We build handling lines for plants that make car bodies and heavy castings. Our line builders need a floor-mounted six-axis industrial robot arm, delivered with a light handling tool.

1. Carry 210 kg, tool included, with its centre 200 mm ahead of the tool face and 200 mm off its axis.
2. Reach 2,700 mm from the base's turning axis to the wrist centre.
3. Leave no dead sector round the base, and get to the point straight behind it turning either way.
4. Roll the wrist and the tool face at least 300° each way, and bend the wrist at least 110° each way.
5. Run the three main axes at 75°/s or more and the wrist axes at 90°/s or more.
6. Repeat a position within ±0.15 mm.
7. Offer a tool face to ISO 9409-1-160-6-M10, with its locating pin.
8. The light tool grips parts under 1 kg and turns them at least 40° each way. The cell supplies it with 24 V and air at 6 bar.
9. Stand on a concrete floor. Foot, fixings and connections stay within a 1.5 m square centred on the turning axis.
10. Weigh no more than 1.7 t complete.
11. Run from 400 V three-phase with 22 kW for the drives. The cabinet is separate and connects at the foot through one power plug and one data plug.
12. Hold its load when power fails. If the base turns past its range at full load and speed, a mechanical stop must catch it.
13. Keep out dust and splashes to IP65, the light tool excepted.
14. We need 1,000 a year. The maker is a machine builder that works with a foundry. It has no large machining centre and no boring head over 100 mm.

## Design

**What 210 kg asks of six axes**

The payload's centre lies 230 + 200 mm ahead of the wrist centre and 200 mm to the side, so 474 mm away. That is 210 × 9.81 × 0.474 = 977 N m on A5, and as much on A4 with the wrist bent. The hand's own weight brings it to about 1.0 kN m. A6 sees 210 × 9.81 × 0.2 = 412 N m.

Links of 1,250 and 1,100 mm, with the shoulder 350 mm ahead of the base axis and the wrist 55 mm below the elbow, reach 350 + 1,250 + 1,101 = 2,701 mm. The payload then asks 210 × 9.81 × 1.575 = 3.2 kN m of A3. With arm and wrist I estimate 4.3 kN m there and 11 kN m at A2.

**Springs at the shoulder**

Without help, A2 needs a motor of 11,000 / (245 × 0.84) = 53 N m, and it overloads a 9 kN m reducer. A counterweight 0.8 m behind the axis that removes 6 kN m weighs 6,000 / (9.81 × 0.8) = 765 kg, which breaks the mass limit.

So three nested coil springs in a drum pull on the link arm, 200 mm from the shoulder axis. Together they have 88 N/mm and give 16 to 36 kN. I estimate that they leave at most 5.3 kN m to a 33 N m motor that gives 6.8.

**Drives and reducers**

Every axis has a bought servomotor with brake and resolver, and a bought cycloidal reducer whose own bearings carry the joint. A5 has a further ball bearing on the side opposite its reducer.

| Axis | Ratio | Need, kN m | Drive, rated | Reducer, rated |
|---|---|---|---|---|
| A1 | 216 | acceleration only | 4.6 | 9 |
| A2 | 245 | 5.3 | 6.8 | 9 |
| A3 | 202 | 4.3 | 4.6 | 4.9 |
| A4 | 179 | 1.0 | 1.28 | 1.9 |
| A5 | 179 | 1.0 | 1.15 | 1.2 |
| A6 | 122 | 0.41 | 0.78 | 0.8 |

The drives' peaks, 13 and 16 kN m at A1 and A2, exceed the reducers' rated torque on every axis. The suppliers must confirm the allowed acceleration torque.

**Wrist motors behind the elbow**

Three wrist motors weigh 31.5 kg. At the wrist they would add 31.5 × 9.81 × (1.10 + 0.24) = 0.41 kN m to A3 compared with a place behind the elbow. That makes 4.7 kN m against a drive of 4.6. They go behind the elbow and drive three shafts through the arm.

Spur pairs of 30 and 78 teeth bring these onto the A4 axis. Their pinions stand at 90°, 216° and 324°, midway between the 20 case screws. At even thirds from 90°, two pinion pockets would break into screw holes.

A tube and a core shaft carry A6 and A5 on through mitre gears and two toothed belts beside the fork. About 21 N m on a pulley's 40.7 mm pitch radius is a pull of some 510 N. Because the shafts are nested, turning A4 disturbs A5 and A6, and turning A5 disturbs A6. The controller has to add 2.6 times those angles.

**A stop beyond half a turn**

One pin and one fixed stop can't give more than half a turn each way. Here a 60 mm pin under the column tips a steel rocker on the base from one buffer to the other, so A1 ends at 186° on both sides.

At full reach the payload alone brings 210 × (3.175 × 1.50)² / 2 = 2.4 kJ, and with the arm I estimate 3.9. Each crush buffer takes 4.5 kJ at 130 kN and is renewed afterwards. A2 has two of the same kind on a post of the column.

**Castings, and seats that nobody can bore**

At 1,000 a year the large links are sand castings: hollow, drafted, with ribs and bosses poured in. Welded boxes would need many plates, long seams and stress relief for each link. Base, column and link arm are ductile iron for stiffness. Arm, wrist and drum are A356 to save weight.

The seats of 390 and 280 mm are far over the boring head's 100 mm, so an end mill circles them. Both link arm seats face the same way and are cut in one set-up.

The input housing, the bearing sleeves and the shafts are turned. Spur gears are hobbed in 16MnCr5, case-hardened and ground; the mitre gears are bought. Flat covers, gauge plates and the rocker are laser-cut. The cable guard and shoulder band are cut and rolled.

**Foot and floor**

Eight M24 bolts on a 920 mm circle hold the foot to four 30 mm floor plates, each with three M16 anchors. The plates are bolted on first and so become the drilling template. Set on the diagonals, their corners stay within 548 mm of the axis, measured along the square's sides. Of the foot's own pieces the power socket reaches furthest, to 637 mm.

**Cables**

One power and one data socket sit behind the base. A converter board there reads all six resolvers, so a single data cable is enough. The motor cables make a moving loop behind the guard for A1, and those for A3 to A6 then climb inside the link arm. No cable of these six motors crosses the wrist. The A1 loop flexes as on about 75 mm radius, where 125 is usual. It carries 400 V, so it must get the full 125, perhaps with a taller base. The tool's lines run outside in a conduit with free loops for A4 to A6.

**The light tool**

An aluminium frame carries a geared stepper with a brake, a 1:1 toothed belt and a pneumatic gripper with a closing spring. The swivel works through 45° each way and meets pins at 47°.

**Assembly and service**

The A1 reducer goes into the base, then the column is lowered on and screwed from below. The link arm comes with both its reducers and is tightened through the A2 motor's recess. The arm follows, and then the three main motors. The wrist is built on a bench and slides in with its shafts, and its motors go on after it.

The springs are loaded into their drum in a press, and the drum is then pinned on. With a short eye, the unpinned rod's end would rest on the drum's rear cover with about 15 kN and throw it off as the screws come out. So the eye reaches back 113 mm and meets the drum's nose while the rod's end is still 2 mm from the cover, which carries nothing. The rod's nut and eye then hold the springs, and come off only in a press. Once pinned, the eye stands at least 534 − 113 − 418 = 3 mm off the nose, so without help its bore would miss the pin. A slotted steel shim of 4 mm, laid between eye and nose in the press, lets the two line up with the link arm about 5° from where the eye is closest. The shim comes out when the link arm leans further, and must go back in and carry the springs before the eye pin is drawn. Gauge cartridges and notches zero each axis. Magnetic plugs drain the three main gear rooms.

**Check against the brief**

1. Payload: met on rated torque at every axis but A3. There 4.6 kN m is only 7% above an estimated 4.3, so it isn't shown: arm and wrist have to be weighed, and A3 gets the A2 motor if they ask for more. The suppliers must still confirm the tilting moments on the reducers' bearings.
2. Reach: met, 2,701 mm.
3. No dead sector: met, ±185° in work.
4. Wrist: met, ±350°, ±125° and ±350°.
5. Speed: rated 84°/s at the slowest main axis and 100°/s at the slowest wrist axis. Heating is to be tested: at 75°/s and 84% efficiency, 5.3 kN m at A2 takes 8.3 kW from a 5.4 kW motor, and 4.3 kN m at A3 takes 6.7 kW from one of 4.9. They can give that only briefly, so the mean torque over the line's cycle has to be worked out, and larger motors fitted if it is too much.
6. Repeatability: to be tested.
7. Tool face: met, with six M10 and a 10 mm pin on a 160 mm circle, and a 100 mm pilot.
8. Light tool: turning is met, 45° each way. The grip, 65 N at each jaw, is to be tested with the robot at full acceleration.
9. Floor space: met for foot, fixings and both sockets, 637 mm at most. That leaves 113 mm for the power plug, so its cable has to leave sideways. Missed by the light tool's conduit, which rises from the floor beside the foot and bows out to about 0.9 m from the axis. A guide must keep that bow inside the square however far A1 turns. Anchor pull depends on the concrete and is to be tested. The model has only the 70 mm of each anchor above the floor; the depth below must be worked out.
10. Mass: budget 1,329 kg. The iron castings may bring it to about 1,490, still under 1.7 t; to be weighed.
11. Supply: 400 V and the two plugs are met. The nameplates add up to 22.4 kW, which would miss 22 by 0.4, so the cabinet, which isn't in the model, has to cap what the drives draw together at 22 kW.
12. Holding and overrun: the six axes have brakes, to be tested. They must hold 5,300 / 245 = 22 N m at the A2 motor and 4,300 / 202 = 21 at A3, which the motors' supplier has to confirm. In the light tool, a valve that grips only while its coil has current would let a small part fall, so here the coil opens the gripper. Without air, the closing spring's 30 N at each jaw hold 2 × 0.2 × 30 = 12 N at a friction of 0.2, and 1 kg weighs 9.8 N. The stepper's brake holds 0.5 × 10 = 5 N m at the swivel, where gripper and part ask about 2.3. Whether the part also stays in the jaws while the robot brakes is to be tested. The A1 stop is to be tested too. It has only 4.5 − 3.9 = 0.6 kJ in hand, which the motor's rotor and a drive that still pushes can use up, so with these buffers the drive has to be cut before the stop is reached. Stronger A1 buffers must take all of this without crushing further, or the pin slips over the tipped rocker; their size, and the load on rocker and pin, have to be worked out.
13. IP65: seals and sealant close the gear rooms and the converter's box; to be tested. Motors and sockets must be ordered to IP65, which their data don't name yet. Open breathers would let water into the spring drum, so it breathes through a waterproof membrane vent in its cover. The connector box is open toward the base, behind the guard, and misses IP65. It needs a sealed entry there for each cable.
14. Volume and shop: 1,000 a year isn't shown until the machine hours per robot are worked out. The shapes suit the shop, except for some edges below and two large pieces, and the springs are bought. Cutting both link arm seats in one set-up takes about 1.6 m of mill travel; whether the shop has that is to be checked. If not, a fixture must slide the clamped link arm 1,250 mm between cuts. The base's foot, 1,000 mm across, needs about 0.9 m both ways, or a turntable.

Weak spots:

- The springs see about 810 N/mm² at full reach. Only peened and preset wire bears that, and the shop has no such step, so they are bought from a spring maker. He must also work out their life, as the stress swings between 370 and 810.
- The tool conduit flexes on about 50 mm radius near the ends of the wrist's travel, where 117 is usual. It would wear out early, so its loops must be widened.
- Column, link arm, drum and wrist cover have heavy places that the foundry must feed against small voids.
- Edges over cast skin, and those of band and guard, are dressed by hand before painting.

The model that follows still lacks seven changes called for above: the full radius of the A1 cable loop, the guide of the tool's conduit, its wider loops, the stronger A1 buffers, the sealed entries of the connector box, the anchors' length below the floor, and IP65 in the data of motors and sockets. Each has to be settled, and all of them must be in it before release.

design.py (build123d, millimetres) builds the pieces and their assembly, and ends with product, the parts list, where each made piece names the folder of its shop programs. Its other words: bodies: what moves as one, the first standing still; joins: how the copies of a body hold; joints: a tree, each at 0 in the pose drawn; stops: copies that meet at the end of a range; loops: pins that close a linkage; couples: gears, screws, belts and cables; followers: pushed along until they touch; springs: their two ends; order: each copy with the way it comes from, and how far; show: about six seconds of the product at work; stands: false if it is held, hung or bolted down; mounted: what a wall, door or bench holds; pushed: stays until it is moved on; yearly: how many are made in a year; spec: the ratings, loads, sizes and flows of such a product; drives: what moves each axis; tools: tool points with their payload; harnesses: wires and cables with their ends, holds and runs, cut to length; tolerances: datums, sizes and fits that matter, by piece. Part 1 of 5:

FILE: design.py
"""Six-axis industrial robot, 210 kg payload, 2700 reach, on floor plates and with a handling tool."""

import math
from collections import namedtuple
from functools import cache

from build123d import *


# ---- Axes. Each link has its own frame: x forward, y toward the motors' side, z up.
A2_OUT, A2_UP = 350, 750
LINK_LENGTH, ARM_LENGTH, ARM_DROP, HAND_LENGTH = 1250, 1100, 55, 230
POSE = {"A1": 6, "A2": -100, "A3": 105, "A4": 0, "A5": 85, "A6": -10}
TRAVEL = {"A1": (-185, 185), "A2": (-146, 0), "A3": (-119, 155), "A4": (-350, 350), "A5": (-125, 125), "A6": (-350, 350)}
MASTER = {"A1": -20, "A2": -90, "A3": 90}  # where each gauge drops into its notch; the wrist's axes stand at 0 there

# ---- Fits and allowances
STOCK = 3  # on cast faces that are machined
SHRINK, PRESS, BEARING_FIT, PLAY = 0.05, 0.02, 0.011, 0.04  # on a shaft's diameter
BREAK = 0.5  # lead-in of turned edges
FLOAT = 1  # end play of a bearing or shaft that must not be boxed in
FLOATING_FIT = 0.02  # G7 or g6: the ring of a floating bearing that stands still to its load slides on its seat
PITCH = {3: 0.5, 4: 0.7, 5: 0.8, 6: 1, 8: 1.25, 10: 1.5, 12: 1.75, 16: 2, 20: 2.5, 24: 3}
CLEAR = {3: 3.4, 4: 4.5, 5: 5.5, 6: 6.6, 8: 9, 10: 11, 12: 13.5, 16: 17.5, 24: 25}
HEAD = {3: 5.5, 4: 7, 5: 8.5, 6: 10, 8: 13, 10: 16, 12: 18, 16: 24}
OIL_THREAD, DRAIN_THREAD = (8, 1), (12, 1.5)  # DIN 906 plugs
DOWEL, RING_DOWEL, PLATE_DOWEL, HOLDER_DOWEL = (10, 24), (8, 20), (4, 12), (4, 20)
DIAMOND_LAND, DIAMOND_NECK = 0.3, 1  # a diamond pin's two lands, in diameters, and the undercut between its shank and its head

# ---- Floor plates and base
PLATE_T, PLATE_IN, PLATE_OUT, PLATE_W = 30, 425, 625, 300
ANCHORS = [(578, -108), (598, 0), (578, 108)]
FOOT_ANGLES = (45, 135, 225, 315)
FOOT_R, FOOT_FLAT, FOOT_T, FOOT_BOLT_R, FOOT_BOLT_ANGLE = 500, 443, 35, 460, 7.5
BOLT_ROOM = (427, 512, 184)  # recess for each pair of foot bolts: from, to, width; a socket 58 across goes straight down on them
PEDESTAL_TOP, BASE_FLOOR, FLOOR_T = 250, 25, 22
PEDESTAL_FOOT, PEDESTAL_KNEE, PEDESTAL_R = 284, (238, 140), 232  # it flares into the floor
GUARD_LOW, GUARD_HIGH, GUARD_T, GUARD_SPAN = (431, 96), (392, 311), 2, 162  # outer radius and height of its edges
GUARD_SCREW_Z, GUARD_SCREW_ANGLES = 110, (6, 81, 156)
PORT_X, PORT_Z, PORT_W, PORT_H, PORT_T = -446, 147, 230, 170, 40  # cable port behind the guard
LOOP_R, LOOP_ANGLE, LAID_R = 339, 235, 360  # clamps of the A1 cable loop, which is laid further out, against the guard
SUMP_Z, SUMP_BORE, SUMP_D, SUMP_T, SUMP_RING = 130, 332, 392, 8, (340, 4)  # floor of the A1 oil room
ROCKER_Y, ROCKER_Z, ROCKER_T, ROCKER_LEAN = 254, 66, 25, 24.5  # trailing stop of A1
ROCKER_LENGTH, ROCKER_HUB, ROCKER_TIP, ROCKER_REST, ROCKER_BORE, ROCKER_SHANK = 224, 35, 18, 140, 36, (30, 38)
STOP_PIN_R, STOP_PIN_D, STOP_PIN_OUT, STOP_PIN_SUNK, LEDGE_R = 269, 60, 72, 66, 312
BUFFER, WRIST_BUFFER, CRASH_BUFFER = (40, 28, 10, 10), (30, 8, 6, 7), (50, 60, 10, 10)  # diameter, height, stud and its length
GAUGE_THREAD, GAUGE_NOSE, NOTCH_DEPTH = (12, 1), 12, 2  # gauge cartridges for mastering
GAUGE_T, GAUGE_SPOTS, GAUGE_PINS = 5, [(-16, 0), (16, 0)], [(-25, 0), (25, 0)]  # notched plates, their screws and their dowels
GAUGE_ANGLE = {"A1": 180 + MASTER["A1"], "A2": 120, "A3": 130, "A5": -40}
BOX_LENGTH, PANEL_T = 160, 3
RDC_X, RDC_Z, RDC_W, RDC_H, RDC_DEPTH = -540, 136, 186, 160, 104  # resolver converter's box
BOARD_W, BOARD_H, BOARD_T, STANDOFF = 130, 110, 1.6, 10

# ---- Bought servomotors: flange, length, pilot, bolt circle, screw, flange thickness, rotor
Motor = namedtuple("Motor", "side length pilot circle screw flange rotor")
MAIN_MOTOR = Motor(190, 290, 180, 215, 12, 14, 110)
SHOULDER_MOTOR = MAIN_MOTOR._replace(length=330, rotor=114)  # the long stack, for A2
WRIST_MOTOR = Motor(126, 195, 110, 145, 8, 10, 66)
MOTOR_KINDS = {"A1": MAIN_MOTOR, "A2": SHOULDER_MOTOR, "A3": MAIN_MOTOR, "A4": WRIST_MOTOR, "A5": WRIST_MOTOR, "A6": WRIST_MOTOR}
MOTOR_SPIGOT, SOCKET_OFFSET, SOCKET_RISE, SOCKET_BACK = 4, 20, 20, 55

# ---- Bought main reducers; z runs from the carrier's face toward the motor
Reducer = namedtuple("Reducer", "carrier body flange top seat end case_r case_screw carrier_r carrier_screw crank_r sun planet")
A1_UNIT = Reducer(340, 390, 460, -30, -70, -155, 213, 12, 148, 16, 90, 54, 66)
A2_UNIT = A1_UNIT._replace(sun=21, planet=99)
A3_UNIT = Reducer(252, 280, 324, -20, -50, -113, 152, 10, 105, 12, 66, 18, 70)
PINS, MODULE, CASE_SCREWS = 52, 1.5, 18
PLANET_Z = (-24, -4)
A1_MODULE, A1_PINION, A1_WHEEL, A1_MOTOR_ANGLE = 2.5, 30, 102, 110
A1_CENTRES = A1_MODULE * (A1_PINION + A1_WHEEL) / 2

# ---- Column
RIM_R, RIM_Z, RIM_T, DECK_R, DECK_Z, COLUMN_WALL = 442, 315, 21, 357, 412, 11
A1_FACE, A1_MOTOR_Z = PEDESTAL_TOP - A1_UNIT.seat, 418
A2_FACE, A2_MOTOR_Y, RECESS_R = 10, 44, 178
CHEEK_R, CHEEK_Y = 243, 2
CHEEK = [(100, CHEEK_R, 322), (140, 240, 319), (180, 230, 309), (220, 215, 292), (260, 198, 270)]  # y, drum radius, toe
TOE_BLEND = [(-70, 347), (-25, 365), (CHEEK_Y + 1, 396)]  # y and x of the web that runs the deck's side into the cheek's toe
EAR_Y, EAR_T = -405, 39
EAR = [(-425, 712, 14), (-320, 712, 14), (-164, 515, 100), (-45, 362, 200), (110, 334), (110, 317), (-30, 317), (-117, 352, 80), (-194, 404, 60), (-487, 400, 25), (-478, 464, 50)]
WELL = [(160, -52), (-292, -52), (-292, 170, 60), (-205, 286, 60), (70, 286, 60), (160, 215)]  # plan of the wall round the A1 motor
BAND_T, BAND_Y, BAND_ANGLES = 3, (-62, 20), (-22, 105)
BAND_SCREW_Y, BAND_SCREW_ANGLES = 12, (-2, 48, 98)
CONDUIT_PORT = (335, 462)
STOP_R, STOP_Y, STOP_T, OVERRUN = 251, -130, 60, 1  # post of the A2 buffers, which the link arm meets so many degrees past its range
STOP_FOOT, STOP_BACK = (36, 172), 74  # x of the post on the deck, and of its rear edge at the top
STOP_SKIRT = [(-3, 190, 136, 56), (8, 166, 102, 40), (36, 132, 72, 22), (96, 76, 54, 10)]  # its blend into the deck: height, length, width, corner
LUG_ANGLES, LUG_ROOT, LUG_TIP = (140, -27), (200, 42), (282, 16)  # the link arm's two stop lugs: radius and half width

# ---- Counterbalance; x runs from the trunnion toward the eye
TRUNNION, BALANCE_Y, EYE = (-372, 618), -210, (-198, -28)
DRUM_R, DRUM_SIDE, DRUM_BORE, DRUM_REAR, DRUM_FRONT, DRUM_BOTTOM, DRUM_BOSS = 165, 146, 264, -185, 388, 368, 153
DRUM_RIB, DRUM_COVER_T = (126, 100), 12
# Together 88 N/mm and 16 to 36 kN. With Wahl's factor the peened and preset wire sees 370 N/mm2 upright and 810 at full reach.
# Outside, wire, active coils, free length and hand. They stand 6 apart, sag by about 2, and are too stout to buckle
SPRINGS = {"Outer": (252, 25, 8, 740, "right"), "Middle": (190, 19, 10, 695, "left"), "Inner": (140, 15, 12, 605, "right")}
SPRING_STEP, SPRING_PLAY, SPRING_SEAT_T, SEAT_SPIGOT = 8, 2, 3, (90, 15)  # plate and seat centre each spring on a step of its own
ROD_D, EYE_LENGTH, EYE_W, ROD_LENGTH = 40, 113, 50, 543  # when unpinned, the eye meets the drum's nose before the rod meets the cover
TRUNNION_BEARING = (30, 47, 22, 18)  # GE 30: bore, outside, widths of the inner and the outer ring

# ---- Link arm: z along it, rear x, front x, inner y, outer y at the corners
LINK_ROWS = [(-100, -262, 222, -120, -268), (0, -252, 212, -80, -284), (120, -203, 190, -76, -302), (250, -163, 161, -84, -320),
             (400, -143, 143, -96, -337), (550, -133, 133, -114, -348), (700, -126, 126, -135, -353), (850, -124, 122, -159, -352),
             (1000, -126, 119, -181, -346), (1110, -140, 128, -190, -338), (1220, -162, 160, -192, -322), (1310, -146, 150, -192, -306)]
LINK_PARTING, LINK_CROWN, LINK_CORNER, LINK_WALL = -240, 24, 22, 10
HUB_R, HUB_FACE, HEAD_R, HEAD_FACE, HEAD_BACK = 218, A2_FACE + A2_UNIT.seat, 163, -185, -264
CASE_SEAT, CASE_ROOM = 42, 7  # a reducer's seat is bored so deep; beyond it the cored pocket stands so far off the case
DOME_ROOM = (52, 60)  # radius and depth of the core in the head's dome
LINK_BOSSES = [(x, y, z) for y, z in ((-364, 525), (-371, 675)) for x in (-80, 80)]
LINK_PADS = [(-340, 186), (-369, 1062)]
LINK_EYES = [(-5, -314, 150), (-5, -358, 900)]  # inside the outer wall; the conduit is strapped to these
EYE_GAP = (-183, -241)

# ---- Arm: x along it, near y, far y, bottom z, top z, corner radius
ARM_ROWS = [(-143, -132, 132, -178, 112, 30), (-60, -120, 130, -205, 140, 50), (40, -104, 128, -218, 146, 65), (140, -94, 122, -212, 134, 75),
            (240, -88, 108, -200, 98, 78), (340, -76, 86, -190, 62, 72), (440, -56, 58, -180, 40, 54), (520, -36, 36, -168, 20, 34)]
ARM_R, ARM_WALL, ARM_REAR, ARM_FRONT = 119, 12, -140, 557
A3_FACE, A3_WALL, A3_PORT, A3_PORT_Y, ADAPTER_T = HEAD_FACE - A3_UNIT.seat, 30, 236, 135, 18
A3_DOWEL, A3_DOWEL_R, A3_WASHER = (16, 40), 78, (13, 24, 2.5)
ELBOW_BUFFERS = [((294, 34), -88), ((268, 122), 124)]  # seat and the way it faces
ELBOW_BUFFER_Y, BRACKET_Y = -201, -260

# ---- Wrist; x from the wrist centre
INPUT_REAR, INPUT_FLOOR, A4_FACE = -616, -536, -490
WRIST_PINION, WRIST_WHEEL, WHEEL_W = 30, 78, 12
SHAFT_R = MODULE * (WRIST_PINION + WRIST_WHEEL) / 2
SHAFT_ANGLE = {"A4": 90, "A5": 216, "A6": 324}  # round the arm, from +y toward +z
WHEEL_X = {"A4": -508, "A6": -521, "A5": -535}
SHAFT_D, PINION_SHANK, PINION_TAIL, COUPLING_LENGTH, MOTOR_SHAFT = 17, 22, -662, 74, 40
BODY_REAR, BODY_FLANGE, BODY_SCREW_R, BODY_SCREWS = -350, 17, 93.5, 24
RING_DOWEL_R = 88  # their holes run through the output ring, outside its pilot
WRIST_ROWS = [(-318, -90, 90, 90, 90, 88), (-280, -106, 101, 96, 98, 84), (-230, -120, 112, 86, 98, 60), (-170, -126, 121, 78, 101, 38),
              (-100, -126, 125, 76, 105, 22), (-30, -126, 125, 76, 107, 16)]  # x, near y, far y, half heights near and far, corner
CROTCH = [(-150, 22, 40), (-172, 50, 60), (-222, 120)]
FORK_NEAR, FORK_FAR, A5_SEAT, COVER_Y = -102, 107, 129, -138
COVER_ENDS = [(-198, 0, 80), (5, 0, 90)]
COVER_DOME = [(14, 0.5), (24, 5), (32, 14), (37, 30), (39, 50)]  # height above the joint face, inset
COVER_SCREWS = [(84, 0)] + [(x, s * z) for x, z in ((61, 56), (1, 79), (-60, 76), (-121, 73), (-182, 70), (-242, 53)) for s in (1, -1)]
COVER_SEAT, COVER_PLUG_X = 20, -39
CROSS_X = -208  # rear cross shafts: centre distance of a 672-8M belt on 32 teeth
COVER_ROOM = [(CROSS_X, 0, 50), (0, 0, 58)]
PULLEY_TEETH, PULLEY_D, PULLEY_W, PULLEY_Z = 32, 80.12, 23.5, (117, 141.5)  # HTD 8M
SLEEVE_D, SLEEVE_SEAT, SLEEVE_FLANGE, SLEEVE_SCREW_R = 86, 110, 6, 49
SLEEVE_RING, SLEEVE_START = (82, 2.5), 50
PIVOT_D, PIVOT_SEAT, PIVOT_FLANGE, PIVOT_SCREW_R, PIVOT_PRESS = 85, 111, 116, 52, 0.07  # the press fit outlasts 40 K of warming
ROLLER_D, ROLLER_W, ROLLER_THROW, ROLLER_Z, ROLLER_X = 54.65, 22, 5, (118, 143), (-128, -81)  # toothed idlers, 22 teeth
TUBE_D, RACE_D, CORE_D, TUBE_START = 35, 42, 15, 41  # nested shafts
GEAR_BEARING, GEAR_BEARING_Z, CIRCLIP = (TUBE_D, 72, 17), 57, (75, 2.5)  # 6207 behind each large mitre gear
BELT_BEARING, BELT_BEARING_Z = (RACE_D, 55, 20), 94  # RNA4907 next to the pulleys: 2 kN from both belts, over 35,000 hours at full speed
SLEEVE_SEAL, SLEEVE_SEAL_Z = (RACE_D, 62, 7), 83
THRUST_D, THRUST_RACE, THRUST_CAGE = 28, 1, 2  # AXK1528 between two AS1528
END_WASHER, END_PLAY = (16, 30, 1.5), 0.3  # at the unloaded end of each core shaft
TUBE_SEAT, CORE_SEAT = 34, 14  # under wheels and pulleys, so that the bearings pass over
A6_FACE, NECK_R, NECK_FLAT = 135, 105, 102
A5_BUFFER_AT, A5_GAUGE_X = 0.2, -124  # the buffers lie this far along the crotch's slopes
HOLDER_REACH, HOLDER_W, A4_FLAT = {"A4": (96, 144), "A6": (48.5, 76.5)}, 20, 118.5  # bars that carry the gauges of A4 and A6: from gauge to dowels

# ---- Bought wrist reducers; z runs from the back of the case's flange toward the output
Cyclo = namedtuple("Cyclo", "flange thick nose nose_z spigot bore face case_r case_screw case_screws carrier_r carrier_screw sleeve")
A4_UNIT = Cyclo(2 * ARM_R, 97, 202, 106, 200, 176, 111, 110, 10, 20, 66, 10, 55)
A5_UNIT = Cyclo(210, 16, 172, 71, 160, 152, 77, 96, 8, 20, 56, 8, 32)
A6_UNIT = Cyclo(2 * NECK_R, 37, 200, 57, 170, 152, 62, 96, 6, 24, 60, 8, 32)
A4_SEAM = 72  # between the pin ring and the bearing ring
A5_BACK = A5_SEAT + A5_UNIT.thick
FLANGE_D, FLANGE_T, FLANGE_CIRCLE, FLANGE_PILOT = 200, 37, 160, 100  # ISO 9409-1-160-6-M10

# ---- Handling tool; z up from the flange's face
TOOL_W, TOOL_TOP, TOOL_Y, TOOL_T, TOOL_DROP = 188, 20, -40, 15, 225
TOOL_X, TOOL_MOTOR_Z, SWIVEL_Z, TOOL_PULLEY_D = 10, -122, -272, 37
SWIVEL_STOP, SWIVEL_PIN = 47, (6, 24)  # the swivel works through 45 degrees each way, and then meets a pin
CONDUIT_D, BASE_LOOM_D, ARM_LOOM_D, BUNDLE_D = 48, 42, 30, 34


# ======================================================================== modelling helpers
ADD, CUT = Mode.ADD, Mode.SUBTRACT
WAYS = {"+X": (1, 0, 0), "-X": (-1, 0, 0), "+Y": (0, 1, 0), "-Y": (0, -1, 0), "+Z": (0, 0, 1), "-Z": (0, 0, -1)}


def facing(way, x=0, y=0, z=0):
    """The plane through a point that looks along an axis."""
    return Plane((x, y, z), x_dir=WAYS["+Y" if way[1] == "X" else "+X"], z_dir=WAYS[way])


def on(plane, x=0, y=0, z=0, turn=0, flip=False):
    """A plane moved within its own axes, turned about its normal, and perhaps turned over."""
    return Plane(plane.location * Pos(x, y, z) * Rot(0, 0, turn) * Rot(180 * flip, 0, 0))


def polar(r, angle, x=0, y=0):
    return x + r * math.cos(math.radians(angle)), y + r * math.sin(math.radians(angle))


def circle_of(count, r, first=0):
    return [polar(r, first + 360 * k / count) for k in range(count)]


def corners(w, h):
    return [(w / 2, h / 2), (-w / 2, h / 2), (-w / 2, -h / 2), (w / 2, -h / 2)]


def slanted(x, y, z, angle):
    """The plane through a point whose normal lies in XZ, at an angle above +x."""
    nx, nz = polar(1, angle)
    return Plane((x, y, z), x_dir=(0, 1, 0), z_dir=(nx, 0, nz))


def outline(points):
    """A closed outline through (x, y) or (x, y, corner radius)."""
    stops = []
    for k, point in enumerate(points):
        here = Vector(*point[:2])
        if len(point) < 3:
            stops.append([here])
            continue
        a, b = ((Vector(*points[i % len(points)][:2]) - here).normalized() for i in (k - 1, k + 1))
        half = math.acos(a.dot(b)) / 2
        leg = point[2] / math.tan(half)
        stops.append([here + a * leg, here + (a + b).normalized() * point[2] * (1 / math.sin(half) - 1), here + b * leg])
    return chain(stops)


def hull(circles):
    """The outline of a belt round circles (x, y, r), given counter-clockwise."""
    def normal(a, b):
        return math.degrees(math.atan2(b[1] - a[1], b[0] - a[0]) - math.acos((a[2] - b[2]) / math.dist(a[:2], b[:2])))

    stops = []
    for k, c in enumerate(circles):
        start = normal(circles[k - 1], c)
        wrap = (normal(c, circles[(k + 1) % len(circles)]) - start) % 360
        stops.append([Vector(*polar(c[2], start + wrap * f, *c[:2])) for f in (0, 0.5, 1)])
    return chain(stops)


def chain(stops):
    """A face from corners and three-point arcs, joined by straight lines."""
    edges = []
    for stop, after in zip(stops, stops[1:] + stops[:1]):
        if len(stop) == 3:
            edges.append(Edge.make_three_point_arc(*stop))
        if (after[0] - stop[-1]).length > 1e-6:
            edges.append(Edge.make_line(stop[-1], after[0]))
    return Face(Wire(edges))


def oblong(w, h, r=0, x=0, y=0):
    return outline([(x + u, y + v, r) if r else (x + u, y + v) for u, v in corners(w, h)])


def pad(profile, at, depth, mode=ADD, taper=0, edge=0):
    """Extrudes a profile from a plane; edge rounds its far end."""
    solid = extrude(at * profile, abs(depth), dir=at.z_dir * math.copysign(1, depth), taper=taper, mode=Mode.PRIVATE).solid()
    if edge:
        end = solid.faces().sort_by(Axis(at.origin, at.z_dir))[-1 if depth > 0 else 0]
        solid = solid.fillet(edge, end.edges())
    add(solid, mode=mode)


def turn(profile, at=Plane.XY, mode=ADD, arc=360):
    """Revolves (r, z) or (r, z, corner radius) about a plane's normal."""
    revolve(at.location * (Plane.XZ * outline(profile)), Axis(at.origin, at.z_dir), arc, mode=mode)


def rounds(d, z0, z1, spots=((0, 0),), at=Plane.XY, mode=ADD):
    """Cylinders along a plane's normal."""
    with Locations(*[on(at, x, y, (z0 + z1) / 2) for x, y in spots]):
        Cylinder(d / 2, abs(z1 - z0), mode=mode)


def ring(bore, d, z0, z1, at=Plane.XY, mode=ADD):
    turn([(bore / 2, z0), (d / 2, z0), (d / 2, z1), (bore / 2, z1)], at, mode)


def blend(sections, mode=ADD, ruled=False):
    """Lofts through (plane, profile) pairs."""
    loft([at * profile for at, profile in sections], ruled=ruled, mode=mode)


# Machined features. Each lies on a plane that looks out of the metal; the programs are worked out from the same lists.
Seat = namedtuple("Seat", "name at d rise inner mouth", defaults=(0, 0))  # a round face with the room above it; mouth: height of a fit's lead-in
Flat = namedtuple("Flat", "name at w h rise")
Holes = namedtuple("Holes", "name at spots kind d depth rise pitch", defaults=(0, 0))  # drill, spot, ream, tap, tap through
Keyseat = namedtuple("Keyseat", "name at w length depth")
Gland = namedtuple("Gland", "name at bore w depth")  # an O-ring's groove in a face
Notch = namedtuple("Notch", "name at length")  # a gauge's 90 degree V along x, open at both ends
DRILL_POINT = 1 / math.tan(math.radians(59)) / 2  # a 118 degree point, in diameters


def drilled(h):
    """Diameter and full depth of the drill that starts a hole."""
    pitch = h.pitch or PITCH.get(h.d, 0)
    if h.kind.startswith("tap"):
        return round(h.d - pitch, 1), h.depth + 3 * pitch
    return (h.d - 0.2, h.depth + 2 * (h.d <= 25)) if h.kind == "ream" else (h.d, h.depth)


@cache
def hole_form(kind, d, depth, rise, pitch):
    core, deep = drilled(Holes("", None, (), kind, d, depth, rise, pitch))
    full = depth + 2 * (pitch or PITCH[d]) if kind == "tap through" else depth
    step = [(core / 2, full), (core / 2, deep)] if core < d else []
    with BuildPart() as form:
        turn([(r, -z) for r, z in [(0, -rise), (d / 2, -rise), (d / 2, full), *step, (0, deep + core * DRILL_POINT * (kind != "spot"))]])
    return form.part.solid()


def swarf(f):
    """The solids that a feature takes away."""
    if isinstance(f, Holes):
        return [hole_form(*f[3:]).moved(on(f.at, x, y).location) for x, y in f.spots]
    if isinstance(f, Seat):
        r = f.d / 2
        lead = [(r, f.mouth - BREAK), (r + BREAK, f.mouth)] + [(r, f.mouth)] * (f.rise > f.mouth) if f.mouth else []
        profile = [(f.inner / 2, 0), (r, 0), *lead, *[(r, f.rise)] * (f.rise > f.mouth), (f.inner / 2, f.rise)]
        return [Solid.revolve(f.at.location * (Plane.XZ * outline(profile)), 360, Axis(f.at.origin, f.at.z_dir))]
    if isinstance(f, Gland):
        return [Solid.revolve(f.at.location * (Plane.XZ * oblong(f.w, f.depth, 0, (f.bore + f.w) / 2, -f.depth / 2)), 360, Axis(f.at.origin, f.at.z_dir))]
    if isinstance(f, Notch):
        vee = Plane.YZ.offset(-f.length / 2) * outline([(0, -NOTCH_DEPTH), (NOTCH_DEPTH + 1, 1), (-NOTCH_DEPTH - 1, 1)])
        return [Solid.extrude(f.at.location * vee, f.at.x_dir * f.length)]
    profile, height = (oblong(f.w, f.h, 10), f.rise) if isinstance(f, Flat) else (key_outline(f.w, f.length), -f.depth)
    return [Solid.extrude(f.at * profile, f.at.z_dir * height)]


def machine(features):
    """Faces and bores first, then the holes."""
    for holes in (False, True):
        if solids := [s for f in features if isinstance(f, Holes) == holes for s in swarf(f)]:
            add(solids, mode=CUT)


def casting(skin, rooms, features):
    """A casting as poured, less its cores, then machined."""
    with BuildPart() as part:
        add(skin)
        for room in rooms:
            add(room, mode=CUT)
        machine(features)
    return part.part


# Turned pieces: outside and inside as [z, d, z, d, ..., z], a diameter between each two heights.
Turned = namedtuple("Turned", "outside inside", defaults=((),))


def contour(steps, side):
    """The (r, z) line of one side (1 outside, -1 inside), with a lead-in on each edge that stands out."""
    zs, ds, line = steps[::2], steps[1::2], []
    for k, d in enumerate(ds):
        for z, way, other in ((zs[k], 1, k - 1), (zs[k + 1], -1, k + 1)):
            stands = d and (not 0 <= other < len(ds) or side * (d - ds[other]) > 6 * BREAK)
            line += [(d / 2 - side * BREAK, z), (d / 2, z + way * BREAK)][::way] if stands else [(d / 2, z)]
    return line


def lathe(piece):
    inside = piece.inside or (piece.outside[0], 0, piece.outside[-1])
    turn(contour(piece.outside, 1) + contour(inside, -1)[::-1])


def turned(piece, features=()):
    with BuildPart() as part:
        lathe(piece)
        machine(features)
    return part.part


# DIN 6885 A keys lie on +x. Width: height, depth in the shaft, depth in the hub.
KEYS = {4: (4, 2.5, 1.8), 5: (5, 3, 2.3), 6: (6, 3.5, 2.8), 8: (7, 4, 3.3), 12: (8, 5, 3.3)}


def key_outline(w, length):
    return hull([((w - length) / 2, 0, w / 2), ((length - w) / 2, 0, w / 2)])


def keyseat(d, w, length, z):
    return Keyseat("keyseat", Plane((d / 2 + PRESS, 0, z), x_dir=(0, 0, 1), z_dir=(1, 0, 0)), w, length, KEYS[w][1] + PRESS)


def keyway(d, w, z0, z1):
    top = d / 2 + KEYS[w][2]
    pad(oblong(top, w, x=top / 2), Plane.XY.offset(z0), z1 - z0, CUT)


def flank(module, teeth):
    """Radius and half thickness in degrees of a 20 degree involute tooth with backlash, from root to tip."""
    pitch = module * teeth / 2
    base, root, tip = pitch * math.cos(math.radians(20)), pitch - 1.25 * module, pitch + module

    def half(r):
        rolled = [math.tan(a) - a for a in (math.radians(20), math.acos(min(base / r, 1)))]
        return math.degrees((math.pi / 2 - BACKLASH) / teeth + rolled[0] - rolled[1])

    start = max(base, root)
    return [(r, half(r)) for r in [root] * (root < base) + [start, (start + tip) / 2, tip]]


BACKLASH = 0.04  # off each tooth, in modules


def toothed(points, teeth):
    """A wheel's outline from one flank's (radius, half angle) points; a tooth lies on +x."""
    stops = []
    for k in range(teeth):
        up, down = ([Vector(*polar(r, 360 * k / teeth + side * a)) for r, a in points] for side in (-1, 1))
        stops += [[p] for p in up[:-3]] + [up[-3:], down[:-4:-1]] + [[p] for p in down[:-3]]
    return chain(stops)


def cut_teeth(module, teeth, z0, z1):
    gaps = Face(Wire.make_circle(module * (teeth / 2 + 2)), [toothed(flank(module, teeth), teeth).outer_wire()])
    pad(gaps, Plane.XY.offset(z0), z1 - z0, CUT)


def meshing(toward, mate_teeth, teeth, mate_turn=0):
    """How far a wheel is turned to mesh with its mate, from which it lies in the direction toward."""
    return toward + 180 + (180 - (mate_turn - toward) * mate_teeth) / teeth


COLUMN = Pos(0, 0, PLATE_T)
BASE = COLUMN * Rot(0, 0, POSE["A1"])
LINK = COLUMN * Pos(A2_OUT, 0, A2_UP) * Rot(0, POSE["A2"] + 90, 0)
ARM = LINK * Pos(0, 0, LINK_LENGTH) * Rot(0, POSE["A3"] - 90, 0)
WRIST = ARM * Pos(ARM_LENGTH, 0, -ARM_DROP)
HAND = WRIST * Rot(0, POSE["A5"], 0)
TOOL = HAND * Pos(HAND_LENGTH, 0, 0) * Rot(POSE["A6"], 0, 0) * Rot(0, -90, 0)
TRUNNION_AT = (COLUMN * Pos(TRUNNION[0], BALANCE_Y, TRUNNION[1])).position
EYE_AT = (LINK * Pos(EYE[0], BALANCE_Y, EYE[1])).position
DRUM = Plane(TRUNNION_AT, x_dir=EYE_AT - TRUNNION_AT, z_dir=(EYE_AT - TRUNNION_AT).cross(Vector(0, 1, 0))).location
ROD = DRUM * Pos((EYE_AT - TRUNNION_AT).length, 0, 0)


def case_spots(unit):
    return circle_of(CASE_SCREWS, unit.case_r)


def carrier_spots(unit):
    """Four screws in each of the three posts between the cranks."""
    return [polar(unit.carrier_r, post + a) for post in (60, 180, 300) for a in (-21, -7, 7, 21)]


def cyclo_case_spots(unit):
    return circle_of(unit.case_screws, unit.case_r, 180 / unit.case_screws)


def cyclo_carrier_spots(unit):
    return circle_of(12, unit.carrier_r, 15)


def motor_spots(motor):
    return circle_of(4, motor.circle / 2, 45)


def motor_seat(name, at, motor, hole):
    return [Seat(f"{name} motor pilot H7", on(at, z=-5), motor.pilot, 5, hole, 5),
            Holes(f"{name} motor screws", at, motor_spots(motor), "tap", motor.screw, motor.screw + 10)]


def gauge_thread(at, through=GAUGE_NOSE):
    return Holes("gauge thread", at, [(0, 0)], "tap through", GAUGE_THREAD[0], through, 0, GAUGE_THREAD[1])


def plug_hole(name, at, size, depth, rise=0, kind="tap through"):
    return Holes(name, at, [(0, 0)], kind, size[0], depth, rise, size[1])


def dowel_holes(name, at, spots, dowel, depth=0):
    """Reamed for half of the dowel's length, if no depth is given."""
    return Holes(f"{name} H7", at, spots, "ream", dowel[0], depth or dowel[1] / 2)


def gland(section):
    """Width and depth of a groove that squeezes an O-ring by a fifth."""
    return 1.4 * section, 0.8 * section


A3_DOWELS, CASE_DOWELS = circle_of(3, A3_DOWEL_R, 60), circle_of(3, A3_UNIT.case_r, 30)
A4_DOWELS, A5_DOWELS = circle_of(3, A4_UNIT.carrier_r), circle_of(3, A5_UNIT.carrier_r)
RING_DOWELS = [spot for first in (37.5, -37.5) for spot in circle_of(2, RING_DOWEL_R, first)]
CLAMP_SPOTS = [(0, -38), (0, 38)]
CLAMP_H = 70
PIN_SPOTS = circle_of(2, 25, 90)


# ======================================================================== base
FOOT_BOLTS = [polar(FOOT_BOLT_R, s * FOOT_BOLT_ANGLE) for s in (-1, 1)]
PLATE_OUTLINE = [(PLATE_IN, -PLATE_W / 2), (PLATE_OUT, -PLATE_W / 2), (PLATE_OUT, PLATE_W / 2), (PLATE_IN, PLATE_W / 2)]
FLOOR_PLATE_CUTS = [Holes("anchor holes", Plane.XY, ANCHORS, "drill", CLEAR[16], PLATE_T + 1),
                    Holes("foot bolts", Plane.XY, FOOT_BOLTS, "tap through", 24, PLATE_T),
                    Holes("locating pin", Plane.XY, [(FOOT_BOLT_R, 0)], "ream", 20, PLATE_T + 1)]


def make_floor_plate():
    with BuildPart() as plate:
        pad(outline(PLATE_OUTLINE), Plane.XY, -PLATE_T)
        machine(FLOOR_PLATE_CUTS)
    return plate.part


GUARD_LEAN = math.atan2(GUARD_LOW[0] - GUARD_HIGH[0], GUARD_HIGH[1] - GUARD_LOW[1])


def guard_r(z):
    return GUARD_LOW[0] - (z - GUARD_LOW[1]) * math.tan(GUARD_LEAN)


def guard_seat(angle):
    """The guard's outer face at one of its screws."""
    return Plane(Rot(0, 0, angle) * slanted(guard_r(GUARD_SCREW_Z), 0, GUARD_SCREW_Z, math.degrees(GUARD_LEAN)).location)


GUARD_STARTS = (0.2, -0.2 - GUARD_SPAN)
GUARD_SEATS = [guard_seat(start + a) for start in GUARD_STARTS for a in GUARD_SCREW_ANGLES]
PORT = facing("-X", PORT_X, 0, PORT_Z)
PORT_SPOTS = corners(PORT_W - 26, PORT_H - 26)
BASE_CLAMP = on(Plane.XY, *polar(LOOP_R, LOOP_ANGLE), 38, LOOP_ANGLE + 90)
JACKING_SPOTS = [polar(475, a) for a in (9, 202)]
BASE_DRAINS = circle_of(8, 370, 30)
BASE_EARTH = on(Plane.XY, *polar(340, 172), BASE_FLOOR + 10)
SUMP, SUMP_SPOTS = facing("-Z", z=SUMP_Z), circle_of(18, SUMP_D / 2 - 10)
OIL_DRAIN = Plane(Rot(0, 0, 150) * facing("+X", 240, 0, SUMP_Z + 10).location)
POST_SEAT = facing("+X", PORT_X + PORT_T, 0, PORT_Z + PORT_H / 2 - 7.5)
# The column's pin tips the rocker over from one buffer to the other, so that A1 ends at 186 degrees each way.
ROCKER_AXIS = facing("+Y", 0, ROCKER_Y - ROCKER_T / 2, ROCKER_Z)
ROCKER_TAPER = math.degrees(math.asin((ROCKER_HUB - ROCKER_TIP) / ROCKER_LENGTH))
ROCKER_SEATS = [slanted(s * x, ROCKER_Y, z, 90 + s * (90 - a)) for s in (1, -1) for a in [ROCKER_LEAN - ROCKER_TAPER]
                for x, z in [polar(ROCKER_REST, 90 - a, *polar(ROCKER_HUB + CRASH_BUFFER[1], -a, 0, ROCKER_Z))]]
ROCKER_BOSS = on(ROCKER_AXIS, z=-FLOAT / 2)


@cache
def buffer_ledge():
    """A buttress on the pedestal behind one A1 buffer; it stays inside the cable loop"""
    (x0, _, z0), (x1, _, z1) = (ROCKER_SEATS[0].from_local_coords((0, v, 0)) for v in (28, -28))
    with BuildPart() as ledge:
        pad(outline([(x0 - 4, BASE_FLOOR - 1), (x0, z0), (x1, z1), (x1 + 10, z1 + 28, 6), (LEDGE_R, z1 + 28), (LEDGE_R, BASE_FLOOR - 1)]), facing("-Y", y=LEDGE_R + 10), LEDGE_R)
        pad(outline([polar(220, 27), (*polar(LEDGE_R + 5, 50), 25), polar(LEDGE_R + 5, 60), polar(LEDGE_R + 5, 68), polar(220, 68)]), Plane.XY, PEDESTAL_TOP, Mode.INTERSECT, taper=1)
    return ledge.part


@cache
def base_skin():
    seat = [(guard_r(z) - GUARD_T / math.cos(GUARD_LEAN), z) for z in (GUARD_LOW[1] - 2, 124)]
    with BuildPart() as base:
        turn([(0, -STOCK), (FOOT_R, -STOCK), (FOOT_R - 1, 38, 6), (445, 52, 6), (436, 94, 4), *seat, (406, 124, 5), (402, BASE_FLOOR, 20),
              (PEDESTAL_FOOT, BASE_FLOOR, 25), (*PEDESTAL_KNEE, 100), (PEDESTAL_R, PEDESTAL_TOP + STOCK), (0, PEDESTAL_TOP + STOCK)])
        boss = ROCKER_BOSS.origin.Y
        pad(outline([(boss - 2, BASE_FLOOR, 5), (LEDGE_R, BASE_FLOOR), (LEDGE_R, 200), (boss - 5, 200)]), facing("+X", -130), 260, CUT)  # a flat behind the rocker
        pad(outline([(-30, BASE_FLOOR - 1), (30, BASE_FLOOR - 1), (28, ROCKER_Z + 28, 26), (-28, ROCKER_Z + 28, 26)]), facing("-Y", y=boss), 10)
        add([buffer_ledge(), buffer_ledge().mirror(Plane.YZ)])
        for side in (1, -1):
            pad(outline([(side * (FOOT_FLAT + 3), -5), (side * 520, -5), (side * 520, 100), (side * FOOT_FLAT, 100)]), facing("+X", -300), 600, CUT)
        pad(oblong(PORT_W, PORT_H + 40, 12, y=20), PORT, -PORT_T)
        pad(oblong(56, 104, 15), on(BASE_CLAMP, z=-20), 20 + STOCK, taper=8)
        turn([(0, -12), (15, -12), (12, STOCK), (0, STOCK)], BASE_EARTH)
    return base.part


@cache
def base_rooms():
    ledge = [(226, SUMP_Z - STOCK, 6), (SUMP_BORE / 2, SUMP_Z - STOCK), (SUMP_BORE / 2, SUMP_Z + 17, 3), (222, SUMP_Z + 21, 12)]
    under, boss = BASE_FLOOR - FLOOR_T, ROCKER_BOSS.origin.Y
    with BuildPart() as hollow:
        turn([(0, -30), (430, -30), (428, -STOCK), (418, under), (PEDESTAL_FOOT - 12, under, 20), *ledge, (220, 190, 20), (199, 212), (199, 222), (192, 226),
              (192, 280), (0, 280)])
        pad(outline([(boss - 20, under, 10), (LEDGE_R, under), (LEDGE_R, SUMP_Z), (boss - 22, SUMP_Z)]), facing("+X", -200), 400, CUT)
        rounds(2 * ROCKER_SHANK[0], -ROCKER_SHANK[1], 0, at=ROCKER_BOSS, mode=CUT)
    with BuildPart() as window:
        pad(oblong(PORT_W - 56, PORT_H - 30, 25), on(PORT, z=20), -80)
    return hollow.part, window.part


BASE_TOP = Plane.XY.offset(PEDESTAL_TOP)
BASE_CUTS = [Seat("underside", facing("-Z"), 2 * FOOT_R + 10, STOCK, 830),
             Seat("reducer face", BASE_TOP, 480, STOCK, 350),
             Seat("sump face", SUMP, SUMP_D + 4, STOCK, SUMP_BORE - 6),
             Gland("sump O-ring groove", SUMP, SUMP_RING[0], *gland(SUMP_RING[1])),
             Holes("sump screws", SUMP, SUMP_SPOTS, "tap", 6, 10),
             Seat("earth seat", BASE_EARTH, 27, STOCK),
             Seat("reducer seat H7", on(BASE_TOP, z=-28), A1_UNIT.body, 28, 350, 28),
             Holes("reducer screws", BASE_TOP, case_spots(A1_UNIT), "tap", 12, 24),
             *[Flat("bolt seat", on(Plane.XY, *polar((near + far) / 2, a), FOOT_T, a), far - near, wide, 92) for near, far, wide in [BOLT_ROOM] for a in FOOT_ANGLES],
             Holes("foot bolts", Plane.XY.offset(FOOT_T), [polar(FOOT_BOLT_R, a + s * FOOT_BOLT_ANGLE) for a in FOOT_ANGLES for s in (-1, 1)], "drill", CLEAR[24], FOOT_T + 1),
             Holes("locating pins", Plane.XY.offset(FOOT_T), circle_of(4, FOOT_BOLT_R, 45), "ream", 20, FOOT_T + 1),
             Flat("clamp pad", BASE_CLAMP, 70, 102, STOCK),
             Holes("clamp screws", BASE_CLAMP, CLAMP_SPOTS, "tap", 8, 18),
             *[Seat("jacking seat", on(Plane.XY, *spot, FOOT_T), 44, 21) for spot in JACKING_SPOTS]]
BASE_JIG = [Holes("drains", Plane.XY.offset(BASE_FLOOR), BASE_DRAINS, "drill", 7, FLOOR_T + 2),
            Holes("jacking threads", Plane.XY.offset(FOOT_T), JACKING_SPOTS, "tap", 16, 20),
            Holes("connector box screws", PORT, PORT_SPOTS, "tap", 8, 20),
            Holes("earth bond", BASE_EARTH, [(0, 0)], "tap", 6, 14),
            Holes("gauge post screws", POST_SEAT, GAUGE_SPOTS, "tap", 5, 10),
            dowel_holes("gauge post dowels", POST_SEAT, GAUGE_PINS, PLATE_DOWEL, PLATE_DOWEL[1] - GAUGE_T),
            plug_hole("drain plug", OIL_DRAIN, DRAIN_THREAD, 12, 2, "tap"), Holes("oil drain", OIL_DRAIN, [(0, 0)], "drill", 8, 76),
            Holes("rocker pin H7", ROCKER_BOSS, [(0, 0)], "ream", ROCKER_SHANK[0], ROCKER_SHANK[1] + 2),
            *[Holes("buffer", at, [(0, 0)], "tap", 10, 12) for at in ROCKER_SEATS],
            *[Holes("guard screw", on(at, z=-GUARD_T), [(0, 0)], "tap", 6, 11) for at in GUARD_SEATS]]


def make_base():
    return casting(base_skin(), base_rooms(), BASE_CUTS + BASE_JIG)


def make_sump_cover():
    with BuildPart() as cover:
        rounds(SUMP_D, 0, SUMP_T)
        rounds(CLEAR[6], 0, SUMP_T, SUMP_SPOTS, mode=CUT)
    return cover.part


GAUGE_PIN_HOLES = dowel_holes("dowels", Plane.XY.offset(GAUGE_T), GAUGE_PINS, PLATE_DOWEL, GAUGE_T)


def make_gauge_post():
    """Its notch passes under the A1 gauge in the column's rim"""
    top = GUARD_HIGH[1] - POST_SEAT.origin.Z
    half = [(33, -7, 4), (12, top, 3), (NOTCH_DEPTH, top)]
    with BuildPart() as post:
        pad(outline([*half, (0, top - NOTCH_DEPTH), *[(-x, *rest) for x, *rest in half[::-1]]]), Plane.XY, GAUGE_T)
        rounds(CLEAR[5], 0, GAUGE_T, GAUGE_SPOTS, mode=CUT)
        machine([GAUGE_PIN_HOLES])
    return post.part


ROCKER_PIN = Turned([-ROCKER_SHANK[1], ROCKER_SHANK[0] + SHRINK, 0, ROCKER_BORE - 0.3, ROCKER_T + FLOAT, 48, ROCKER_T + 8])
ROCKER_JIG = [Holes("pivot", Plane.XY.offset(ROCKER_T), [(0, 0)], "ream", ROCKER_BORE, ROCKER_T + 1)]


def make_stop_rocker():
    with BuildPart() as rocker:
        pad(hull([(0, 0, ROCKER_HUB), (ROCKER_LENGTH, 0, ROCKER_TIP)]), Plane.XY, ROCKER_T)
        machine(ROCKER_JIG)
    return rocker.part


def make_rocker_pin():
    return turned(ROCKER_PIN)


GUARD_HOLES = [Holes("screw hole", guard_seat(a), [(0, 0)], "drill", 7, 4, 1) for a in GUARD_SCREW_ANGLES]


def make_cable_guard():
    inward = [(r - GUARD_T * math.cos(GUARD_LEAN), z - GUARD_T * math.sin(GUARD_LEAN)) for r, z in (GUARD_HIGH, GUARD_LOW)]
    with BuildPart() as guard:
        turn([GUARD_LOW, GUARD_HIGH, *inward], arc=GUARD_SPAN)
        machine(GUARD_HOLES)
    return guard.part


# The connector box stands on the port; its z runs rearward. The converter box sits on its near side.
BOX_SIDE = facing("-X", -PORT_W / 2, PORT_Z - RDC_Z, PORT_X - RDC_X)
RDC = facing("-Y", RDC_X, -PORT_W / 2, RDC_Z)
RDC_WINDOW, RDC_WINDOW_X = (84, 84), 10
RDC_FIXING = [(RDC_WINDOW_X, -54), (RDC_WINDOW_X, 54)]
ENTRY_T, ENTRIES = 4, [(16, (38, -28)), (5, (-24, 18))]  # resolver cables and data cable
RDC_LID_SPOTS = corners(RDC_W - 20, RDC_H - 20)
BOARD_SPOTS = corners(BOARD_W - 10, BOARD_H - 10)


@cache
def connector_box_skin():
    with BuildPart() as box:
        pad(oblong(PORT_W + 6, PORT_H + 6, 15), Plane.XY.offset(-2), BOX_LENGTH + 4, taper=1)
        pad(oblong(10, PORT_H - 24, x=2 - PORT_W / 2), Plane.XY.offset(-2), BOX_LENGTH + 4)
    return box.part


@cache
def connector_box_rooms():
    with BuildPart() as room:
        pad(oblong(PORT_W - 20, PORT_H - 16, 42), Plane.XY.offset(-20), BOX_LENGTH + 40)
        pad(oblong(*RDC_WINDOW, 15, y=RDC_WINDOW_X), on(BOX_SIDE, z=10), -40)
    return (room.part,)


CONNECTOR_BOX_CUTS = [Flat("port face", facing("-Z"), PORT_W + 10, PORT_H + 10, 2),
                      Flat("panel face", Plane.XY.offset(BOX_LENGTH), PORT_W + 10, PORT_H + 10, 2),
                      *[Flat("converter box face", facing(side, -PORT_W / 2 - 11, 0, BOX_LENGTH / 2).offset(-1), 22, PORT_H + 30, BOX_LENGTH / 2 + 3)
                        for side in ("-Z", "+Z")]]
CONNECTOR_BOX_JIG = [Holes("through screws", Plane.XY.offset(BOX_LENGTH), PORT_SPOTS, "drill", CLEAR[8], BOX_LENGTH / 2 + 1),
                     Holes("through screws, from the far end", facing("-Z"), PORT_SPOTS, "drill", CLEAR[8], BOX_LENGTH / 2),
                     Holes("converter box screws", BOX_SIDE, [(v, u) for u, v in RDC_FIXING], "tap", 6, 14)]


def make_connector_box():
    return casting(connector_box_skin(), connector_box_rooms(), CONNECTOR_BOX_CUTS + CONNECTOR_BOX_JIG)


MOTOR_SOCKET_AT, DATA_SOCKET_AT = (30, 0), (-62, 15)
EARTH_SPOTS = [(-56 + 28 * k, -56) for k in range(5)]  # a stud for each earth wire
PANEL_CUTOUT, MOTOR_SOCKET_FIXING = (112, 36), (130, 32)  # Han 24 B bulkhead housing
MOTOR_SOCKET_SPOTS = [(MOTOR_SOCKET_AT[0] + u, v) for u, v in corners(*MOTOR_SOCKET_FIXING)]
PANEL_HOLES = [(CLEAR[8], PORT_SPOTS), (20.5, [DATA_SOCKET_AT]), (CLEAR[6], EARTH_SPOTS), (CLEAR[4], MOTOR_SOCKET_SPOTS)]


def make_connector_panel():
    with BuildPart() as panel:
        with BuildSketch():
            RectangleRounded(PORT_W, PORT_H, 12)
            with Locations(MOTOR_SOCKET_AT):
                RectangleRounded(*PANEL_CUTOUT, 3, mode=CUT)
            for d, spots in PANEL_HOLES:
                with Locations(*spots):
                    Circle(d / 2, mode=CUT)
        extrude(amount=PANEL_T)
    return panel.part


@cache
def converter_box_skin():
    with BuildPart() as box:
        pad(oblong(RDC_W, RDC_H, 10), Plane.XY.offset(RDC_DEPTH + 2), -RDC_DEPTH - 4, taper=1)
    return box.part


@cache
def converter_box_rooms():
    with BuildPart() as room:
        pad(oblong(RDC_W - 16, RDC_H - 16, 30), Plane.XY.offset(6), RDC_DEPTH + 16)
        pad(oblong(*RDC_WINDOW, 15, RDC_WINDOW_X), Plane.XY.offset(-20), 30)
    return (room.part,)


RDC_TOP = Plane.XY.offset(RDC_DEPTH)
CONVERTER_BOX_CUTS = [Flat("back", facing("-Z"), RDC_W + 10, RDC_H + 10, 2), Flat("lid face", RDC_TOP, RDC_W + 10, RDC_H + 10, 2),
                      Holes("lid screws", RDC_TOP, RDC_LID_SPOTS, "tap", 6, 15),
                      Holes("fixing holes", facing("-Z"), RDC_FIXING, "drill", CLEAR[6], 8)]


def make_converter_box():
    return casting(converter_box_skin(), converter_box_rooms(), CONVERTER_BOX_CUTS)


LID_HOLES = [(CLEAR[6], RDC_LID_SPOTS), (CLEAR[3], BOARD_SPOTS)]


def make_converter_lid():
    with BuildPart() as lid:
        with BuildSketch():
            RectangleRounded(RDC_W, RDC_H, 10)
            for d, spots in LID_HOLES:
                with Locations(*spots):
                    Circle(d / 2, mode=CUT)
        extrude(amount=PANEL_T)
    return lid.part


def make_converter_board():
    with BuildPart() as board:
        with BuildSketch():
            Rectangle(BOARD_W, BOARD_H)
            with Locations(*BOARD_SPOTS):
                Circle(1.6, mode=CUT)
        extrude(amount=BOARD_T)
    return board.part


# ======================================================================== column
A1_SEAT = on(Plane.XY, z=A1_FACE, turn=A1_MOTOR_ANGLE)
A1_MOTOR_AT = polar(A1_CENTRES, A1_MOTOR_ANGLE)
A1_MOTOR = on(Plane.XY, *A1_MOTOR_AT, A1_MOTOR_Z, 90)
A2_AXIS = facing("+Y", A2_OUT, 0, A2_UP)
A2_SEAT, A2_MOTOR = on(A2_AXIS, z=A2_FACE), on(A2_AXIS, z=A2_MOTOR_Y, turn=90)
FAR_EAR_Y = 2 * BALANCE_Y - EAR_Y
EAR_SEATS = [facing("-Y", TRUNNION[0], EAR_Y + 5, TRUNNION[1]), facing("+Y", TRUNNION[0], FAR_EAR_Y - 5, TRUNNION[1])]
FORK_BOSSES = [(-375, 452), (-225, 452)]

EYEBOLT_SEAT = facing("+Z", TRUNNION[0], EAR_Y + EAR_T / 2, EAR[0][1])
COLUMN_CLAMP = on(Plane.XY, *polar(LOOP_R, LOOP_ANGLE), RIM_Z + 2, LOOP_ANGLE + 90, True)
BAND_SEATS = [slanted(x, BAND_SCREW_Y, z, a) for a in BAND_SCREW_ANGLES for x, z in [polar(CHEEK_R, a, A2_OUT, A2_UP)]]
RIM_THREADS = [polar(420, a) for a in range(40, 150, 15)]  # these and the next two hold the casting on the mill's table
DECK_THREADS = [(-75, -310), (-75, -230), (-160, -170), (-260, -130)]
WELL_HOLES = [(-150, 700), (-20, 760), (-150, 540), (20, 540)]
COLUMN_OIL, COLUMN_EARTH = facing("+Z", -100, -10, DECK_Z), facing("+Z", -172, -18, DECK_Z)
STOP_PIN_SEAT = facing("-Z", 0, -STOP_PIN_R, RIM_Z)
A2_FILLER = on(A2_AXIS, *polar(152, 240), A2_MOTOR_Y + STOCK)  # high in the motor's recess; it fills and vents A2 and sets the oil's level
A1_GAUGE = on(Plane.XY, *polar(-POST_SEAT.origin.X - GAUGE_T / 2, GAUGE_ANGLE["A1"]), RIM_Z + RIM_T)


def over_case(axis, unit, face, gap, x=0, z=0):
    """The seat of a gauge that looks at the rim of a main reducer's case."""
    x, z = polar(unit.flange / 2 + gap + GAUGE_NOSE, GAUGE_ANGLE[axis], x, z)
    return slanted(x, face + (unit.top + unit.seat) / 2, z, GAUGE_ANGLE[axis])


def stop_seat(lug, end, side):
    """The seat of an A2 buffer that stands square to the flank of its lug."""
    (r0, w0), (r1, w1) = LUG_ROOT, LUG_TIP
    taper, angle = (w0 - w1) / (r1 - r0), lug - 90 - end + side * OVERRUN
    blow = angle + side * (90 - math.degrees(math.atan(taper)))
    x, z = polar(CRASH_BUFFER[1], blow, *polar(w0 - taper * (STOP_R - r0), angle + side * 90, *polar(STOP_R, angle, A2_OUT, A2_UP)))
    return slanted(x, STOP_Y, z, blow + 180)


A2_GAUGE = over_case("A2", A2_UNIT, A2_FACE, 5, A2_OUT, A2_UP)
STOP_SIDE = facing("-Y", y=STOP_Y + STOP_T / 2)
STOP_SEATS = [stop_seat(*stop) for stop in zip(LUG_ANGLES, TRAVEL["A2"], (1, -1))]


def cheek_outline(r, toe, wall=0):
    return hull([(toe, 352, 30 - wall), (A2_OUT, A2_UP, r - wall), (A2_OUT - r + 16, 790, 30 - wall), (121, 352, 30 - wall)])


def cheek(wall, near, far):
    """The shoulder's teardrop, straight beside the reducer and rounded toward the motor."""
    pad(cheek_outline(*CHEEK[0][1:], wall), facing("-Y", y=CHEEK[0][0]), CHEEK[0][0] - near)
    blend([(facing("-Y", y=min(y, far)), cheek_outline(r, toe, wall)) for y, r, toe in CHEEK])


@cache
def column_ears():
    with BuildPart() as ears:
        pad(outline(EAR), facing("-Y", y=-240), -240 - EAR_Y, edge=5)
        pad(outline([(-385, DECK_Z - 1), (200, DECK_Z - 1), (200, 800), (-520, 800), (-520, 380), (-385, 380)]), facing("-Y", y=EAR_Y + EAR_T), -200, CUT)
        pad(outline([*EAR[:2], (-250, 620), (-250, 398), *EAR[-2:]]), facing("-Y", y=FAR_EAR_Y), EAR_T)
        pad(oblong(170, 230, x=-300, y=-140), Plane.XY.offset(DECK_Z - 1), -12)
        pocket = outline([(-455, 430, 20), (-150, 430, 12), (-262, 590, 20), (-330, 565), (-425, 565, 20)])
        pad(pocket, facing("-Y", y=EAR_Y + EAR_T), 14, CUT)
        for x, z in FORK_BOSSES:
            pad(oblong(52, 56, 14, x, z - 6), facing("-Y", y=EAR_Y + 10), 15, edge=3)
        pad(outline([(-469, 474), (-479, 410, 18), (-88, 410), (-140, 474)]), facing("-Y", y=EAR_Y + 1), 3, edge=1.5)  # the ear's foot stands proud
        inner = EAR_Y + EAR_T - 1
        pad(outline([(inner, DECK_Z - 4), (inner + 100, DECK_Z - 4), (inner + 22, DECK_Z + 14, 60), (inner, DECK_Z + 56)]), facing("+X", -152), 18)  # rib from the ear to the deck
    return ears.part


@cache
def motor_well():
    inside = [(160, -41), (-281, -41, 30), (-281, 166, 49), (-199, 275, 49), (66, 275, 49), (160, 201)]
    with BuildPart() as well:
        pad(outline(WELL), Plane.XY.offset(DECK_Z - 6), 460)
        pad(outline(inside), Plane.XY.offset(DECK_Z - 6), 460, CUT)
        pad(outline([(-300, 680), (170, 850), (170, 900), (-300, 900)]), facing("-Y", y=300), 400, CUT)
        pad(outline([(-50, DECK_Z - 4), (-50, 500), (-60, 440, 90), (-150, DECK_Z - 4)]), facing("+X", -250), 500)
        pad(outline([(150, DECK_Z - 4), (300, DECK_Z - 4), (250, 520), (150, 620)]), facing("-Y", y=20), 72)
        rounds(2 * CHEEK_R + 22, -160, 24, at=A2_AXIS, mode=CUT)
    return well.part


@cache
def stop_post():
    """It stands on the column's solid hub and carries an A2 buffer on its top and one on its front; a rib ties it to the well"""
    (rear, front), top = STOP_FOOT, STOP_SEATS[0].origin.Z
    (x0, _, z0), (x1, _, z1) = (STOP_SEATS[1].from_local_coords((0, v, 0)) for v in (-40, 44))
    with BuildPart() as post:
        pad(outline([(rear, DECK_Z - 4), (front, DECK_Z - 4), (x0, z0, 50), (x1, z1), (STOP_BACK, z1, 14)]), STOP_SIDE, STOP_T, edge=5)
        blend([(Plane.XY.offset(DECK_Z + z), oblong(*size, (rear + front) / 2, STOP_Y)) for z, *size in STOP_SKIRT])
        pad(oblong(200, 200), STOP_SEATS[0], 20, CUT)
        pad(oblong(16, top - DECK_Z - 12, 0, STOP_BACK + 24, (top + DECK_Z) / 2 - 10), facing("-Y", y=WELL[0][1] + 4), WELL[0][1] - STOP_Y)
    return post.part


@cache
def column_skin():
    top = RIM_Z + RIM_T
    with BuildPart() as column:
        turn([(0, RIM_Z), (RIM_R, RIM_Z), (RIM_R - 1, top, 6), (0, top)])
        pad(outline([(500, -500), (500, EAR_Y - 5), (-33, EAR_Y - 5), (-330, -170), (-420, 140), (-500, 140), (-500, -500)]), Plane.XY.offset(300), 50, CUT)
        turn([(0, RIM_Z), (390, RIM_Z), (389, top), (DECK_R + 3, top, 8), (DECK_R, DECK_Z, 8), (0, DECK_Z)])
        turn([(0, RIM_Z - 6), (182, RIM_Z - 6), (183, RIM_Z), (0, RIM_Z)])
        cheek(0, CHEEK_Y, CHEEK[-1][0])
        blend([(facing("-Y", y=y), outline([(DECK_R - 14, top + 2), (DECK_R - 10, top + 2), (x, DECK_Z - 2), (DECK_R - 14, DECK_Z - 2)])) for y, x in TOE_BLEND])
        add(column_ears())
        add(motor_well())
        add(stop_post())
        pad(oblong(192, 192, 14), on(A1_MOTOR, z=STOCK), -12)
        pad(oblong(72, 28, 8, x=22), A2_GAUGE, -GAUGE_NOSE)
        turn([(0, 0), (17, 0), (14, 10, 4), (0, 10)], on(Plane.XY, *polar(LOOP_R + CLAMP_SPOTS[1][1], LOOP_ANGLE), top - 1))
        turn([(CHEEK_R - 2, 36), (CHEEK_R + 2, 38), (CHEEK_R + 2, 96), (CHEEK_R - 2, 98)], on(A2_AXIS, turn=-100), arc=36)  # pad of the rating plate
    return column.part
